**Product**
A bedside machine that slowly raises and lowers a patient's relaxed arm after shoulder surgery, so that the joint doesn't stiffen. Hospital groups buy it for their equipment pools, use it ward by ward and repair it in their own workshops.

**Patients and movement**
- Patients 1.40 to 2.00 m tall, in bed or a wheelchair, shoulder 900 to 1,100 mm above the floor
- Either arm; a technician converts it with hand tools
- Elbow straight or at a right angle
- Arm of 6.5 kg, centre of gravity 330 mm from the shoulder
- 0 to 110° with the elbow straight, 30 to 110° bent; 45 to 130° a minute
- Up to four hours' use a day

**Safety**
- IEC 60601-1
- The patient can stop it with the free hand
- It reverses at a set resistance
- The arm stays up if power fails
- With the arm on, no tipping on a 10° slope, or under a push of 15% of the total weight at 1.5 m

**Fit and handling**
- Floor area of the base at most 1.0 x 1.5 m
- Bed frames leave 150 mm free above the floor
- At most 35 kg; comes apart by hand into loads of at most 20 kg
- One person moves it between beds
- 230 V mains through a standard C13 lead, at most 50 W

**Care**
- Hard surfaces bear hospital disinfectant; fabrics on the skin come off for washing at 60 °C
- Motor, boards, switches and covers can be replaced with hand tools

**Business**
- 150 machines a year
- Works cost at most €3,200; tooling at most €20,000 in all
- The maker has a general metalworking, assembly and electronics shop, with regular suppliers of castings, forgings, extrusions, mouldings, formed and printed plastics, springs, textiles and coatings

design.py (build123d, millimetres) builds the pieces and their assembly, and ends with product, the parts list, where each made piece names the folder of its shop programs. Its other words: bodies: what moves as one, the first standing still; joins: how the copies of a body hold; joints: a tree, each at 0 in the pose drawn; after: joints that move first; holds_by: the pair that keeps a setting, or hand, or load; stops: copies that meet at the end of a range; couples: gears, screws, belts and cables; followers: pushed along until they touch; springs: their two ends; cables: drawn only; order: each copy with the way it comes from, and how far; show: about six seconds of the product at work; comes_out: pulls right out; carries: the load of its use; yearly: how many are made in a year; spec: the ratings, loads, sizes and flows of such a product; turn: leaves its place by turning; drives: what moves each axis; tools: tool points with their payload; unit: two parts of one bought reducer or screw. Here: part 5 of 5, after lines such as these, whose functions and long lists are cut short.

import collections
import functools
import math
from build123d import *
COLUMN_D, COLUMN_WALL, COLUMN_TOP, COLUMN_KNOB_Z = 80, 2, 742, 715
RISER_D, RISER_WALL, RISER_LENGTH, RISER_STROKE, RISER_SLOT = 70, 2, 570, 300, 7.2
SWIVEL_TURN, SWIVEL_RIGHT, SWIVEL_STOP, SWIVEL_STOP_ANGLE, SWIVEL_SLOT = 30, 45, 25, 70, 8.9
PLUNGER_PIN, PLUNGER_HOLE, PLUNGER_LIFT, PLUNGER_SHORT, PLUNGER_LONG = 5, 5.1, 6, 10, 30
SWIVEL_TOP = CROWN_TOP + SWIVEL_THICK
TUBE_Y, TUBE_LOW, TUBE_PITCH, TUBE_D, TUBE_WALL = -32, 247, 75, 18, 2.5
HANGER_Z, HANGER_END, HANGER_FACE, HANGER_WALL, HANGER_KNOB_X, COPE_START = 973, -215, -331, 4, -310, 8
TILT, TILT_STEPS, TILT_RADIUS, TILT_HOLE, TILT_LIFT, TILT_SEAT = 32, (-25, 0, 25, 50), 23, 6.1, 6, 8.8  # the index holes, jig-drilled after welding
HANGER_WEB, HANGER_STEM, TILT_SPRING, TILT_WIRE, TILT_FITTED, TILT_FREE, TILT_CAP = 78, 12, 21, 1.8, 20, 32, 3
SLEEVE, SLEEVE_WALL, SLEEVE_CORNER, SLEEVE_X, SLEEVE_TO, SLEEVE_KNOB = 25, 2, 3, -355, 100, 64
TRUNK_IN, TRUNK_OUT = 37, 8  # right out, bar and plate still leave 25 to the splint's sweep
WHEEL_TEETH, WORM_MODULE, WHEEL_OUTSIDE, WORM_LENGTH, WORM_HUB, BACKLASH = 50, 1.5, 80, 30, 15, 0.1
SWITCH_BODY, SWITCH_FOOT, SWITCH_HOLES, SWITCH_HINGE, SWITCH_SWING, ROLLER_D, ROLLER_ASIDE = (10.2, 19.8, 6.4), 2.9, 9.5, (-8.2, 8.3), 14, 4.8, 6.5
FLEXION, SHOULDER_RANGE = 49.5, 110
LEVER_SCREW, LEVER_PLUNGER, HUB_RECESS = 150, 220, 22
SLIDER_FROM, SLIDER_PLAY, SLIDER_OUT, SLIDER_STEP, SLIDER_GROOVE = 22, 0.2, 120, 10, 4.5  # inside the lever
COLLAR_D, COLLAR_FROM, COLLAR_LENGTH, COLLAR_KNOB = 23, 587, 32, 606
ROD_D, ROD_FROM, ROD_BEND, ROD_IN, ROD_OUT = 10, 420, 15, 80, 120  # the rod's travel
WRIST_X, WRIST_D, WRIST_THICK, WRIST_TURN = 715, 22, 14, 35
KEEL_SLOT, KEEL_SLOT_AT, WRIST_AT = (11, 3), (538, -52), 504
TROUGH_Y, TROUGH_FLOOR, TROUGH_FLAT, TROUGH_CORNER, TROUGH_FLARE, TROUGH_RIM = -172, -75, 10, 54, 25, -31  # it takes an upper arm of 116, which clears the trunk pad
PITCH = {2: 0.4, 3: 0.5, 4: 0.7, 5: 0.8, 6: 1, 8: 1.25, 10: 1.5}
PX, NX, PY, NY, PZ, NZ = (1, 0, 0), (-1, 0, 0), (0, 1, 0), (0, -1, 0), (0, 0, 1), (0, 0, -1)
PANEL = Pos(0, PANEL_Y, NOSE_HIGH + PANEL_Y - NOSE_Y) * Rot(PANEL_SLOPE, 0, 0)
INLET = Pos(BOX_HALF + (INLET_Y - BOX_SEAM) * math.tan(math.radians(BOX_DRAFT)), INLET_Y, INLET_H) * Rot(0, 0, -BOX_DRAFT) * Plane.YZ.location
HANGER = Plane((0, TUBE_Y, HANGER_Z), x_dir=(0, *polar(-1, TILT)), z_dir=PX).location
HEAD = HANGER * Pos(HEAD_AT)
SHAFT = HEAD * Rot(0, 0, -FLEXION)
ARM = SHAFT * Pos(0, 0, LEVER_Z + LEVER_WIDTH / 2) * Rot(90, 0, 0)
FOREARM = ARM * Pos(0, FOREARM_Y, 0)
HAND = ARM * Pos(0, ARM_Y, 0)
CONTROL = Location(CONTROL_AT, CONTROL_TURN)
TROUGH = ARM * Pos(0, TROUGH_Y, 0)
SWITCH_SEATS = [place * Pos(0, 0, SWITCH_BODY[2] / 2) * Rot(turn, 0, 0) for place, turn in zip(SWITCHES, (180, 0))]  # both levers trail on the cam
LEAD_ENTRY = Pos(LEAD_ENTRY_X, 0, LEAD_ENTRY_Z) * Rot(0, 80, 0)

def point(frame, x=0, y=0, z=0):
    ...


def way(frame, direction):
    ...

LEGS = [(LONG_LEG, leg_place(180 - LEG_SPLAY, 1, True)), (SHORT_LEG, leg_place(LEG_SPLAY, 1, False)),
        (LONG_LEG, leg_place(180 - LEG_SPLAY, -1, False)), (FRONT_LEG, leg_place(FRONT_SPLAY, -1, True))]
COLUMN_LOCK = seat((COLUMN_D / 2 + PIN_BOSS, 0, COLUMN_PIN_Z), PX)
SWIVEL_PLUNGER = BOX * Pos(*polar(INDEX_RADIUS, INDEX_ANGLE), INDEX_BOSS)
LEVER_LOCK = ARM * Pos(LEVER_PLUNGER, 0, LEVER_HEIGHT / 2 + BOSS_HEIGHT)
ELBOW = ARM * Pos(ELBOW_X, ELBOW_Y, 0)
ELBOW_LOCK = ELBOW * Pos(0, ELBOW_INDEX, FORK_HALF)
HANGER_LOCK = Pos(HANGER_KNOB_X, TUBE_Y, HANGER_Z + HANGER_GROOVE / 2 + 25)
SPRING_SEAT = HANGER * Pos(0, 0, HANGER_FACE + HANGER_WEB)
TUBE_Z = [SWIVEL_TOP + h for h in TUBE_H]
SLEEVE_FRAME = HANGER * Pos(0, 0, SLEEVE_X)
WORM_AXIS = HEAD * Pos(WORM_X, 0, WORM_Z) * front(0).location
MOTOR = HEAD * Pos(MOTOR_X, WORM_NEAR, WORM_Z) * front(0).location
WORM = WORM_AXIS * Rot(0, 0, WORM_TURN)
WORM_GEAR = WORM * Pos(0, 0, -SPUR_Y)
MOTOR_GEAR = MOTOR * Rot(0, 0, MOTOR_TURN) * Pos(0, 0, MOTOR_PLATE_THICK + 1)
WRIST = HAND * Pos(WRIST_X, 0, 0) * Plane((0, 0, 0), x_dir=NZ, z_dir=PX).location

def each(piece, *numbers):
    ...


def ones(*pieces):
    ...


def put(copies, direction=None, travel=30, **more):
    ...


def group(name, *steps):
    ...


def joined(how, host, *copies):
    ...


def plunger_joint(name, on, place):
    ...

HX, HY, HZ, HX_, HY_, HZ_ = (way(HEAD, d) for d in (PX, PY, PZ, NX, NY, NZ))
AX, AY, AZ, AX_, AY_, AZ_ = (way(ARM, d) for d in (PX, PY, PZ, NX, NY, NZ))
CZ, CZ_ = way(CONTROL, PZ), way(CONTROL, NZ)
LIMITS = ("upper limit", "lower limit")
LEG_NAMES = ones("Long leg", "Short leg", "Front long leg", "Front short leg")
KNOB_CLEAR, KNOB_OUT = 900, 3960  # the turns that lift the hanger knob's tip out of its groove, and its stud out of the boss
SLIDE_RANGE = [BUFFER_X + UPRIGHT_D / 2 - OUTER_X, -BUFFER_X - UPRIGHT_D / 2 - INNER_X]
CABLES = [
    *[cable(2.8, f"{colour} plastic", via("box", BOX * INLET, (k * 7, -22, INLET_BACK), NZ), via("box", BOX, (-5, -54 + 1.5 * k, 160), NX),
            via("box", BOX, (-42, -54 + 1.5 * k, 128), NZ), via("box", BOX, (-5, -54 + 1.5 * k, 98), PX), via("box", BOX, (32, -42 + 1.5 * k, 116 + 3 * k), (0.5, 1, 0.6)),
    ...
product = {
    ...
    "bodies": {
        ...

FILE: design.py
        "box": [*ones("Swivel plate", "Swivel bush", "Swivel shield", "Index boss", "Long plunger", "Left post", "Right post", "Knob block", "Wing knob", "Post knob",
                      "Clamp bridge", "Slide knob", "Chassis", "Earth stud", "Earth washer", "Earth terminal", "Earth nut", "Power supply", "Mains plug", "Main board", "Front cover",
                      "Back cover", "Socket panel", "Mains inlet", "Holster strap", "Rear socket", "Head plug", "Head plug boot", "Rear plug", "Rear plug boot"),
                *[c for piece in ("Post peg", "Peg screw", "Slide cheek", "Buffer") for c in each(piece, 1, 2)], *each("Socket", 1, 2, 3),
                *[c for piece in ("Slide bush", "Bridge screw", "Cheek screw", "Bond washer", "Chassis screw", "Stand off", "Socket nut", "Waist screw") for c in each(piece, 1, 2, 3, 4)],
                *[c for piece in ("Short M3 screw", "Cover screw", "M3 screw", "M3 nut") for c in each(piece, *range(1, 7))]],
        "swivel lock": ["Long plunger pin-1"],
        "column lock": ["Short plunger pin-2"],
        "cross slide": [*ones("Inner upright", "Outer upright", "Stow peg", "Peg knob", "Hanger tube", "Hanger cap", "Index flange", "Boss M8",
                              "Tilt spring"), *each("Cross tube", 1, 2), *each("Tube clamp", 1, 2),
                        *[c for piece in ("Upright screw", "Upright nut", "Tube plug") for c in each(piece, 1, 2, 3, 4)], *each("Upright cap", 1, 2, 3),
                        *each("Upright spacer", *range(1, 9))],
        "hanger lock": ["Hanger knob-1"],
        "head": [*ones("Hanger pin", "Spring cap", "Spring screw", "Index dowel", "Tilt stop", "Sleeve block", "Pin washer", "Pin screw", "Hanger sleeve",
                       "Strut spigot", "Hanger strut", "Strut screw", "Head plate", "Boss M6", "Trunk knob", "Gear case", "Gear lid", "Lip seal",
                       "Worm shim", "Worm cap", "Motor plate", "Gearmotor", "Sensor plate", "Potentiometer", "Outer head cover",
                       "Inner head cover", "Face plate", "Head grommet", "Head connector"),
                 *[c for piece in ("Lid screw", "Mount screw", "Shaft bearing", "Switch plate", "Limit switch", "Sensor spacer", "Sensor screw", "Ear screw", "Cover post",
                                   "Cover tie", "Worm bearing")
                   for c in each(piece, 1, 2)],
                 *each("Plate screw", 1, 2, 3), *each("Worm cap screw", 1, 2, 3), *each("M3 screw", *range(7, 15)),
                 *[c for piece in ("Motor screw", "Switch screw", "Slot screw") for c in each(piece, 1, 2, 3, 4)]],
        "trunk support": [*ones("Trunk bar", "Trunk plate", "Trunk tape", "Trunk pad"), *each("Trunk screw", 1, 2)],
        "motor shaft": ["Gearmotor shaft-1", "Spur gear-2", "Set screw-2"],
        "worm": [*ones("Worm shaft", "Worm", "Worm pin", "Spur gear", "Set screw"), *each("Worm bearing ring", 1, 2)],
        "lever": [*ones("Output shaft", "Key", "Worm wheel", "Stop dowel", "Limit cam", "Potentiometer rotor", "Lever hub", "Hub cap", "Hub screw",
                        "Lever tube", "Lever stop", "Short plunger"),
                  "Boss M10-1", *each("Shaft bearing ring", 1, 2)],
        **{name: [f"Limit lever-{n}"] for n, name in enumerate(LIMITS, 1)},
        "upper arm lock": ["Short plunger pin-1"],
        "upper arm": [*ones("Slider bar", "Elbow fork", "Fork dowel", "Elbow pin", "Trough carrier", "Trough bracket", "Bracket dowel", "Bracket knob", "Strap stud",
                            "Dome nut", "Arm trough", "Trough tape", "Trough pad"), "Long plunger-2",
                      *[c for piece in ("Fork screw", "Clinch nut", "Bracket screw", "Insert", "Trough screw") for c in each(piece, 1, 2)]],
        "forearm": [*ones("Elbow link", "Elbow sector", "Link key", "Link knob", "Forearm tube", "Forearm collar", "Forearm knob"),
                    *each("Sector screw", 1, 2), *each("Rod key", 1, 2)],
        "elbow lock": ["Long plunger pin-2"],
        "forearm rod": ones("Forearm rod", "Wrist eye", "Wrist stop", "Wrist washer", "Wrist knob"),
        "hand support": [*ones("Wrist hub", "Hand wire", "Hand shell", "Shell screw", "Hand strap", "Wrist strap"),
                         *[c for piece in ("Cuff tape", "Hand binding", "Wrist binding", "Hook tab", "Strap ring") for c in each(piece, 1, 2)]],
    },
    "joins": [
        # MIG in the base and the column, TIG on the stainless pieces and the forearm, which is chromed afterward.
        # The screws of swivel cap (8 N m), pegs, tube clamps (9 N m), tilt spring, gearbox, hub, lever and elbow, and the set screws and rod keys, go in with thread-locker, which no join lists
        [*LEG_NAMES[:2], "weld"], [*LEG_NAMES[2:], "weld"], *joined("weld", "Deck-1", *LEG_NAMES),
        *[[f"Castor bush-{n}", leg, "weld"] for n, leg in enumerate(LEG_NAMES, 1)],
        *[[f"Leg plug-{n}", leg, "press"] for n, leg in enumerate(LEG_NAMES, 1)],
        *joined("weld", "Column tube-1", "Column foot-1", *each("Column boss", 1, 2), "Pin boss-1"),
        *joined("rests", "Gas spring rod-1", "Column foot-1"),  # the spring never runs out, so its own force keeps the rod in the cone
        *joined("solder", "Inner column-1", "Column crown-1"),  # silver-brazed by torch, then chromed
        *joined("weld", "Swivel plate-1", "Swivel shield-1", "Index boss-1"), *joined("press", "Swivel plate-1", "Swivel bush-1"),
        *joined("snap", "Slide cheek-1", *each("Slide bush", 1, 2)), *joined("snap", "Slide cheek-2", *each("Slide bush", 3, 4)),
        *joined("press", "Chassis-1", "Earth stud-1", *each("Stand off", 1, 2, 3, 4)), *joined("press", "Power supply-1", "Mains plug-1"),
        *joined("sew", "Front cover-1", "Holster strap-1"),  # round the webs between the slots
        *joined("press", "Socket-1", "Head plug-1"), *joined("press", "Rear socket-1", "Rear plug-1"),  # pushed in, and locked by a threaded ring
        *joined("weld", "Hanger tube-1", "Inner upright-1", "Index flange-1", "Boss M8-1"), *joined("press", "Hanger tube-1", "Hanger cap-1"),
        *joined("press", "Cross tube-1", *each("Tube plug", 1, 3)), *joined("press", "Cross tube-2", *each("Tube plug", 2, 4)),
        *joined("press", "Inner upright-1", "Upright cap-1"), *joined("press", "Outer upright-1", *each("Upright cap", 2, 3)),
        *joined("weld", "Hanger sleeve-1", *ones("Sleeve block", "Strut spigot", "Boss M6")), *joined("weld", "Hanger strut-1", "Head plate-1"),
        *joined("press", "Hanger pin-1", *ones("Index dowel", "Tilt stop")),
        # Of each tape the hook half is stuck to the machine and the loop half sewn to its pad or cuff, which pulls off it to be washed
        *[pair for tape_copy, shell, pad in (ones("Trunk tape", "Trunk plate", "Trunk pad"), ones("Trough tape", "Arm trough", "Trough pad"),
                                             ones("Cuff tape", "Hand shell", "Hand strap"), ("Cuff tape-2", "Hand shell-1", "Wrist strap-1"))
          for pair in ([tape_copy, shell, "glue"], [tape_copy, pad, "sew"])],
        *joined("glue", "Gear case-1", "Head connector-1"), *joined("press", "Gear case-1", "Lip seal-1"), *joined("press", "Worm wheel-1", "Stop dowel-1"),
        *joined("press", "Output shaft-1", "Limit cam-1", *each("Shaft bearing ring", 1, 2)),
        *joined("press", "Worm shaft-1", "Worm pin-1", *each("Worm bearing ring", 1, 2)),
        *joined("weld", "Lever tube-1", "Lever hub-1", "Boss M10-1"),
        *joined("press", "Elbow fork-1", *ones("Elbow pin", "Fork dowel")), *joined("press", "Elbow link-1", "Link key-1"),
        *joined("press", "Trough carrier-1", "Bracket dowel-1"), *joined("press", "Trough bracket-1", *each("Clinch nut", 1, 2)),
        *joined("press", "Arm trough-1", *each("Insert", 1, 2)),  # the knurled inserts are melted in
        *joined("weld", "Forearm tube-1", "Forearm collar-1"), *joined("weld", "Forearm rod-1", "Wrist eye-1"), *joined("weld", "Hand wire-1", "Wrist hub-1"),
        *joined("press", "Wrist eye-1", "Wrist stop-1"),
        *joined("sew", "Hand strap-1", "Hook tab-1", *each("Hand binding", 1, 2)), *joined("sew", "Wrist strap-1", "Hook tab-2", *each("Wrist binding", 1, 2)),
        *joined("glue", "Control face-1", *ones("Key film", "Display film", "Display lens")),
        *joined("solder", "Control board-1", "Stop key-1", "Display-1", *each("Control key", *range(1, 9))),
    ],
    "joints": [
        {"name": "column", "type": "slide", "on": "stand", "moves": "riser", "at": [0, 0, COLUMN_TOP], "axis": PZ, "range": [0, RISER_STROKE],
         "after": {"column lock": PLUNGER_LIFT}, "holds_by": ones("Clamp shoe", "Inner column")},
        plunger_joint("column lock", "stand", COLUMN_LOCK),
        {"name": "swivel", "type": "hinge", "on": "riser", "moves": "box", "at": [0, 0, SWIVEL_TOP], "axis": PZ, "range": [0, SWIVEL_TURN],
         "after": {"swivel lock": PLUNGER_LIFT},
         "holds_by": ones("Long plunger pin", "Column crown")},
        plunger_joint("swivel lock", "box", SWIVEL_PLUNGER),
        {"name": "cross slide", "type": "slide", "on": "box", "moves": "cross slide", "at": [0, TUBE_Y, TUBE_Z[1]], "axis": PX, "range": SLIDE_RANGE,
         "holds_by": ["Slide knob-1", "Cross tube-2"]},
        {"name": "head tilt", "type": "turn-slide", "on": "cross slide", "moves": "head", "at": point(HANGER, z=HANGER_FACE), "axis": PX,
         "range": {"slide": [-TILT_LIFT, 0], "turn": [TILT_STEPS[0], TILT_STEPS[-1]]}, "after": {"hanger lock": KNOB_CLEAR, "head tilt.slide": -TILT_LIFT},
         "holds_by": ones("Index dowel", "Index flange")},
        {"name": "hanger lock", "type": "screw", "on": "cross slide", "moves": "hanger lock", "at": point(HANGER_LOCK), "axis": PZ, "pitch": PITCH[8],
         "range": [0, KNOB_OUT], "comes_out": True},
        {"name": "trunk support", "type": "slide", "on": "head", "moves": "trunk support", "at": point(SLEEVE_FRAME, SLEEVE_KNOB), "axis": HX,
         "range": [-TRUNK_IN, TRUNK_OUT],
         "holds_by": ones("Trunk knob", "Trunk bar")},
        {"name": "shoulder", "type": "hinge", "on": "head", "moves": "lever", "at": point(HEAD), "axis": NX, "range": [-FLEXION, SHOULDER_RANGE - FLEXION]},
        {"name": "worm", "type": "hinge", "on": "head", "moves": "worm", "at": point(WORM_AXIS), "axis": HY_},
        {"name": "motor shaft", "type": "hinge", "on": "head", "moves": "motor shaft", "at": point(MOTOR), "axis": HY_},
        *[{"name": name, "type": "hinge", "on": "head", "moves": name, "at": point(HEAD * place, *SWITCH_HINGE), "axis": way(HEAD * place, PZ), "range": [0, SWITCH_SWING]}
          for name, place in zip(LIMITS, SWITCH_SEATS)],
        {"name": "upper arm", "type": "slide", "on": "lever", "moves": "upper arm", "at": point(ARM, LEVER_PLUNGER), "axis": AX,
         "range": [0, SLIDER_OUT],
         "after": {"upper arm lock": PLUNGER_LIFT}, "holds_by": ones("Short plunger pin", "Slider bar")},
        plunger_joint("upper arm lock", "lever", LEVER_LOCK),
        {"name": "elbow", "type": "hinge", "on": "upper arm", "moves": "forearm", "at": point(ELBOW), "axis": AZ_, "range": [0, 90],
         "after": {"elbow lock": PLUNGER_LIFT},
         "holds_by": ["Long plunger pin-2", "Elbow sector-1"]},
        plunger_joint("elbow lock", "upper arm", ELBOW_LOCK),
        {"name": "forearm", "type": "slide", "on": "forearm", "moves": "forearm rod", "at": point(FOREARM, COLLAR_KNOB), "axis": AX,
         "range": [-ROD_IN, ROD_OUT], "holds_by": ones("Forearm knob", "Forearm rod")},
        {"name": "wrist", "type": "hinge", "on": "forearm rod", "moves": "hand support", "at": point(WRIST), "axis": AX,
         "range": [-WRIST_TURN, WRIST_TURN], "holds_by": ones("Wrist eye", "Wrist hub")},
    ],
    "stops": [
        {"joint": "column", "at": 0, "between": ones("Column crown", "Upper guide")},
        {"joint": "column", "at": RISER_STROKE, "between": ones("Inner column", "Key screw")},
        *[{"joint": "swivel", "at": at, "between": ones("Swivel plate", "Swivel stop")} for at in (0, SWIVEL_TURN)],
        {"joint": "cross slide", "at": SLIDE_RANGE[0], "between": ["Outer upright-1", "Buffer-2"]},
        {"joint": "cross slide", "at": SLIDE_RANGE[1], "between": ones("Inner upright", "Buffer")},
        *[{"joint": "trunk support", "at": at, "between": ones("Trunk bar", "Trunk knob")} for at in (-TRUNK_IN, TRUNK_OUT)],
        *[{"joint": "upper arm", "at": at, "between": ones("Slider bar", "Lever stop")} for at in (0, SLIDER_OUT)],
        *[{"joint": "elbow", "at": at, "between": ones("Elbow link", "Elbow fork")} for at in (0, 90)],
        *[{"joint": "forearm", "at": at, "between": ["Forearm rod-1", key]} for at, key in zip((ROD_OUT, -ROD_IN), each("Rod key", 1, 2))],
        *[{"joint": "wrist", "at": at, "between": ones("Wrist hub", "Wrist stop")} for at in (-WRIST_TURN, WRIST_TURN)],
    ],
    "couples": [
        {"follows": "worm", "drive": "shoulder", "ratio": -WHEEL_TEETH, "between": ones("Worm", "Worm wheel"), "unit": True},
        {"follows": "motor shaft", "drive": "worm", "ratio": -1, "between": each("Spur gear", 2, 1)},
    ],
    "springs": [{"copy": "Tilt spring-1", "from": ["cross slide", point(SPRING_SEAT)], "to": ["head", point(SPRING_SEAT, z=TILT_FITTED)]}],
    "followers": [{"joint": name, "between": [f"Limit lever-{n}", "Limit cam-1"], "toward": -1} for n, name in enumerate(LIMITS, 1)],
    # 3000 rpm over 166 x 50 give 130 degrees a minute; 2.3 N m x 50 at 36% give 41 N m. The worm locks itself, so there is no brake.
    "drives": [{"joint": "shoulder", "by": ones("Gearmotor", "Gearmotor shaft"), "rated": 40, "peak": 55, "speed": 130 / 60, "brake": False}],
    # An arm of 6.5 kg: the upper arm in its trough, forearm and hand in the shell
    "tools": [{"on": "Arm trough-1", "at": point(TROUGH, 205, 0, TROUGH_FLOOR), "payload_kg": 3.6},
              {"on": "Hand shell-1", "at": point(HAND, WRIST_AT, 0, -46), "payload_kg": 2.9}],
    "carries": [{"on": ["Arm trough-1"], "newtons": 36}, {"on": ["Hand shell-1"], "newtons": 29}],
    "cables": CABLES,
    "order": [
        put("Deck-1"),
        *[put(leg, NZ, 60) for leg in LEG_NAMES],
        put(each("Castor bush", 1, 2, 3, 4), PZ, 60),
        group("column", put("Column tube-1"), put("Column foot-1", NZ), put("Column boss-1", NY), put("Column boss-2", PY), put("Pin boss-1", PX)),
        *[put(f"Leg plug-{n}", way(place, PX)) for n, (_, place) in enumerate(LEGS, 1)],
        *[put([f"Castor fork-{n}", f"Castor wheel-{n}"], NZ) for n in (1, 2, 3, 4)],
        put("@column", PZ), put(each("Foot screw", 1, 2, 3, 4), NZ),
        group("riser", put("Inner column-1"), put("Column crown-1", PZ), put("Upper guide-1", NZ, 600), put("Lower guide-1", NZ), put("Guide screw-1", NX),
              put("Guide screw-2", PX),
              put(ones("Gas spring", "Gas spring rod"), NZ, 620), put("Clamp shoe-1", NY)),
        put("@riser", PZ, 640), put("Key washer-1", PY), put("Key screw-1", PY), put("Column knob-1", NY, 40),
        put(["Short plunger-2", "Short plunger pin-2"], PX),
        group("swivel", put("Swivel plate-1"), put("Swivel shield-1", PZ), put("Index boss-1", PZ), put("Swivel bush-1", path=[[0, 0, 8], [60, 60, 0]]),
              put(each("Post peg", 1, 2), PZ), put(each("Peg screw", 1, 2), NZ)),  # finger-tight, until the box frame and its knobs are on
        put("Thrust washer-1", PZ), put("Swivel stop-1", PZ), put("@swivel", PZ), put("Swivel cap-1", (1, 1, 0), 90), put(each("Swivel screw", 1, 2, 3), PZ, 50),
        put(ones("Long plunger", "Long plunger pin"), PZ, 50),

        group("box frame", put("Chassis-1"), put([*each("Stand off", 1, 2, 3, 4), "Earth stud-1"], PY),
              *[put(copy, NY) for copy in ones("Earth washer", "Earth terminal", "Earth nut")], put(ones("Left post", "Right post"), NY),
              put(each("Bond washer", 1, 2, 3, 4), PY), put(each("Chassis screw", 1, 2, 3, 4), PY),
              *[step for n in (1, 2) for step in (group(f"cheek {n}", put(f"Slide cheek-{n}"), put(each("Slide bush", 2 * n - 1, 2 * n), PX)),
                                                  put(f"@cheek {n}", NY))],
              put(each("Cheek screw", 1, 2, 3, 4), PY, 50), put("Clamp bridge-1", NY), put(each("Bridge screw", 1, 2, 3, 4), NY),
              put("Power supply-1", NY, 40), put(each("Short M3 screw", 1, 2), PY), put("Main board-1", NY, 40), put(each("Short M3 screw", 3, 4, 5, 6), NY)),
        put("@box frame", PZ, 90), put("Knob block-1", NY), put("Wing knob-1", NY, 50), put("Post knob-1", (1, -1, 0)),
        group("slide", put("Hanger tube-1"), put("Index flange-1", NX), put("Inner upright-1", PZ), put("Boss M8-1", PZ), put("Tube clamp-1", PZ, 130),
              put(each("Cross tube", 1, 2), PX, 50), put(each("Upright spacer", 1, 2), NY), put(each("Upright spacer", 3, 4), PY),
              put(each("Upright screw", 1, 2), NY, 45), put(each("Upright nut", 1, 2), PY), put(each("Tube plug", 1, 2), NX), put("Upright cap-1", PZ)),
        put("@slide", NX, 400), group("outer end", put("Outer upright-1"), put("Tube clamp-2", PZ, 130)), put("@outer end", PX, 50),
        put(each("Upright spacer", 5, 6), NY), put(each("Upright spacer", 7, 8), PY),
        put(each("Upright screw", 3, 4), NY, 45), put(each("Upright nut", 3, 4), PY), put(each("Tube plug", 3, 4), PX),
        put("Upright cap-2", PZ), put("Upright cap-3", NZ), put("Stow peg-1", PY, 40), put("Peg knob-1", NY),
        group("front", put("Front cover-1"), put("Socket panel-1", way(PANEL, PZ)), put([*each("Socket", 1, 2, 3), *each("M3 screw", 1, 2)], way(PANEL, PZ)),
              put([*each("Socket nut", 1, 2, 3), *each("M3 nut", 1, 2)], way(PANEL, NZ), 15), put("Holster strap-1", in_place="threaded"),
              put("Mains inlet-1", way(INLET, PZ), 40), put(each("M3 screw", 3, 4, 5, 6), way(INLET, PZ)), put(each("M3 nut", 3, 4, 5, 6), way(INLET, NZ), 10)),
        group("back", put("Back cover-1"), put("Rear socket-1", PY), put("Socket nut-4", NY)),
        put("Mains plug-1", NY), put("@front", NY, 110), put("@back", PY, 50), put(each("Cover screw", 1, 2, 3), NX), put(each("Cover screw", 4, 5, 6), PX),
        put("Buffer-1", NX), put("Buffer-2", PX), put(each("Waist screw", 1, 2, 3, 4), NY), put("Slide knob-1", NY),

        group("hanger", put("Hanger pin-1"), put(ones("Index dowel", "Tilt stop"), PX)),
        put("@hanger", NX, 100), put("Tilt spring-1", PX, 45), put("Spring cap-1", PX, 40), put("Spring screw-1", PX, 50), put("Hanger cap-1", PX),
        put("Hanger knob-1", PZ),
        group("sleeve", put("Hanger sleeve-1"), put("Sleeve block-1", HX_), put("Strut spigot-1", HY), put("Boss M6-1", HY_)),
        put("@sleeve", NX, 40), put("Pin washer-1", NX), put("Pin screw-1", NX),
        group("strut", put("Hanger strut-1"), put("Head plate-1", HX)), put("@strut", HY, 110), put("Strut screw-1", NX),
        # Each bearing is pressed on its shaft by its inner ring, and slips into its bore. The worm is screwed in through the wheel's teeth,
        # and its shaft is backed at the gear end while the far bearing goes on
        group("gearbox", put("Gear case-1"),
              group("output", put("Output shaft-1"), put("Key-1", way(SHAFT, PX)), put("Worm wheel-1", HZ_, 55), put("Stop dowel-1", HZ),
                    put(ones("Shaft bearing", "Shaft bearing ring"), HZ, 55), put(["Shaft bearing-2", "Shaft bearing ring-2"], HZ_, 40)),
              put("@output", HZ_, 80),
              group("input", put("Worm shaft-1"), put("Worm-1", HY, 65), put("Worm pin-1", way(WORM, PX), 20), put(ones("Worm bearing", "Worm bearing ring"), HY_, 35)),
              put("@input", HY_, 75), put(["Worm bearing-2", "Worm bearing ring-2"], HY), put("Worm shim-1", HY), put("Worm cap-1", HY),
              put(each("Worm cap screw", 1, 2, 3), HY),
              put("Gear lid-1", HZ_, 40), put(each("Lid screw", 1, 2), HZ_), put(each("Cover post", 1, 2), HZ_), put("Lip seal-1", HZ),
              group("motor", put("Motor plate-1"), put(ones("Gearmotor", "Gearmotor shaft"), HY), put(each("Motor screw", 1, 2, 3, 4), HY_)),
              put("@motor", HY_, 110), put(each("Plate screw", 1, 2, 3), HY_),
              put("Spur gear-1", HY_), put("Set screw-1", way(WORM_GEAR, PX), 10), put("Spur gear-2", HY_), put("Set screw-2", way(MOTOR_GEAR, PX), 10),
              put("Limit cam-1", HZ_),
              *[step for n in (1, 2) for step in (group(f"switch {n}", put(f"Switch plate-{n}"), put([f"Limit switch-{n}", f"Limit lever-{n}"], HZ_),
                                                        put(each("Switch screw", 2 * n - 1, 2 * n), HZ_)), put(f"@switch {n}", HZ_))],
              put(each("Slot screw", 1, 2, 3, 4), HZ_),
              put(each("Sensor spacer", 1, 2), HZ_), put("Sensor plate-1", HZ_),
              put(each("Sensor screw", 1, 2), HZ_), put(ones("Potentiometer", "Potentiometer rotor"), HZ_), put(each("Ear screw", 1, 2), HZ_),
              put("Head connector-1", HZ_)),
        put("@gearbox", PX, 40), put(each("Mount screw", 1, 2), NX),
        group("face", put("Outer head cover-1"), put("Head grommet-1", way(HEAD * LEAD_ENTRY, PZ)), put("Face plate-1", HZ),
              put(each("M3 screw", 9, 10), HZ), put(each("Cover tie", 1, 2), HZ_)),
        put("@face", PX, 100), put(each("M3 screw", 7, 8), PX), put("Inner head cover-1", NX), put(each("M3 screw", 11, 12, 13, 14), NX),
        group("trunk", put("Trunk bar-1"), put("Trunk plate-1", HY_), put(each("Trunk screw", 1, 2), HY_), put("Trunk tape-1", NX), put("Trunk pad-1", NX)),
        put("@trunk", HX, 100), put("Trunk knob-1", HY_),

        group("lever", put("Lever tube-1"), put("Lever hub-1", AX_), put("Boss M10-1", AZ)),
        put("@lever", PX), put("Hub cap-1", PX), put("Hub screw-1", PX),
        group("elbow", put("Elbow fork-1"), put("Fork dowel-1", AZ, 40), put("Slider bar-1", AY), put(each("Fork screw", 1, 2), AY),
              group("link", put("Elbow link-1"), put("Link key-1", AZ)), put("@link", AX, 40), put("Elbow pin-1", AZ, 40),
              put("Elbow sector-1", AZ_), put(each("Sector screw", 1, 2), AZ_), put(["Long plunger-2", "Long plunger pin-2"], AZ, 45)),
        put("@elbow", AX, 220), put("Lever stop-1", AY), put(ones("Short plunger", "Short plunger pin"), AZ),
        group("trough", put("Trough bracket-1"), put(each("Clinch nut", 1, 2), AZ_, 10), put("Strap stud-1", AY_, 15), put("Dome nut-1", AY),
              group("carrier", put("Trough carrier-1"), put("Bracket dowel-1", AZ)), put("@carrier", AZ), put(each("Bracket screw", 1, 2), AZ),
              group("liner", put("Arm trough-1"), put(each("Insert", 1, 2), AZ_), put("Trough tape-1", AZ, 60), put("Trough pad-1", AZ, 60)), put("@liner", AZ),
              put(each("Trough screw", 1, 2), AZ_)),
        put("@trough", AZ_), put("Bracket knob-1", AZ, 55),
        group("forearm", put("Forearm tube-1"), put("Forearm collar-1", AX)), put("@forearm", AX, 50), put("Link knob-1", AZ),
        group("rod", put("Forearm rod-1"), put("Wrist eye-1", AY_), put("Wrist stop-1", AX)), put("@rod", AX, 210), put(each("Rod key", 1, 2), AZ_),
        put("Forearm knob-1", AY),
        group("hand", put("Hand wire-1"), put("Wrist hub-1", AZ), put("Hand shell-1", AX_, 100), put("Shell screw-1", AZ_), put(each("Cuff tape", 1, 2), AZ_),
              put(each("Strap ring", 1, 2), AY),
              *[step for n, cuff in enumerate(("Hand", "Wrist"), 1) for step in (
                  put(f"{cuff} strap-1", in_place="wound"), put(each(f"{cuff} binding", 1, 2), in_place="wound"), put(f"Hook tab-{n}", in_place="wound"))]),
        put("@hand", AX), put("Wrist washer-1", AX), put("Wrist knob-1", AX),

        group("control", put("Control case-1"), put("Control grommet-1", way(CONTROL, NX)),
              group("keypad", put("Control board-1"), put([*each("Control key", *range(1, 9)), *ones("Stop key", "Display")], CZ)), put("@keypad", CZ),
              put("Control face-1", CZ),
              put(each("Control screw", 1, 2, 3, 4), CZ_), put("Display lens-1", CZ), put(ones("Key film", "Display film"), CZ)),
        put("@control", CZ),
        put(ones("Head plug", "Head plug boot"), way(PANEL, PZ)), put(ones("Rear plug", "Rear plug boot"), PY),
    ],
    "show": [
        {"move": {"column lock": PLUNGER_LIFT}, "seconds": 0.2},
        {"move": {"column": 150, "cross slide": -60}, "seconds": 1},
        {"move": {"column lock": 0}, "seconds": 0.2},
        {"move": {"shoulder": SHOULDER_RANGE - FLEXION}, "seconds": 1.5},
        {"move": {"shoulder": -FLEXION}, "seconds": 2},
        {"move": {"shoulder": 0, "elbow lock": PLUNGER_LIFT, "upper arm lock": PLUNGER_LIFT}, "seconds": 1},
        {"move": {"elbow": 90, "upper arm": 60, "forearm": 70}, "seconds": 0.7},
        {"move": {"elbow lock": 0, "upper arm lock": 0}, "seconds": 0.2},
        {"move": {"shoulder": SHOULDER_RANGE - FLEXION}, "seconds": 1.2},
    ],
    "spec": {"grams": 27700, "volts": 230, "watts": 50},
}
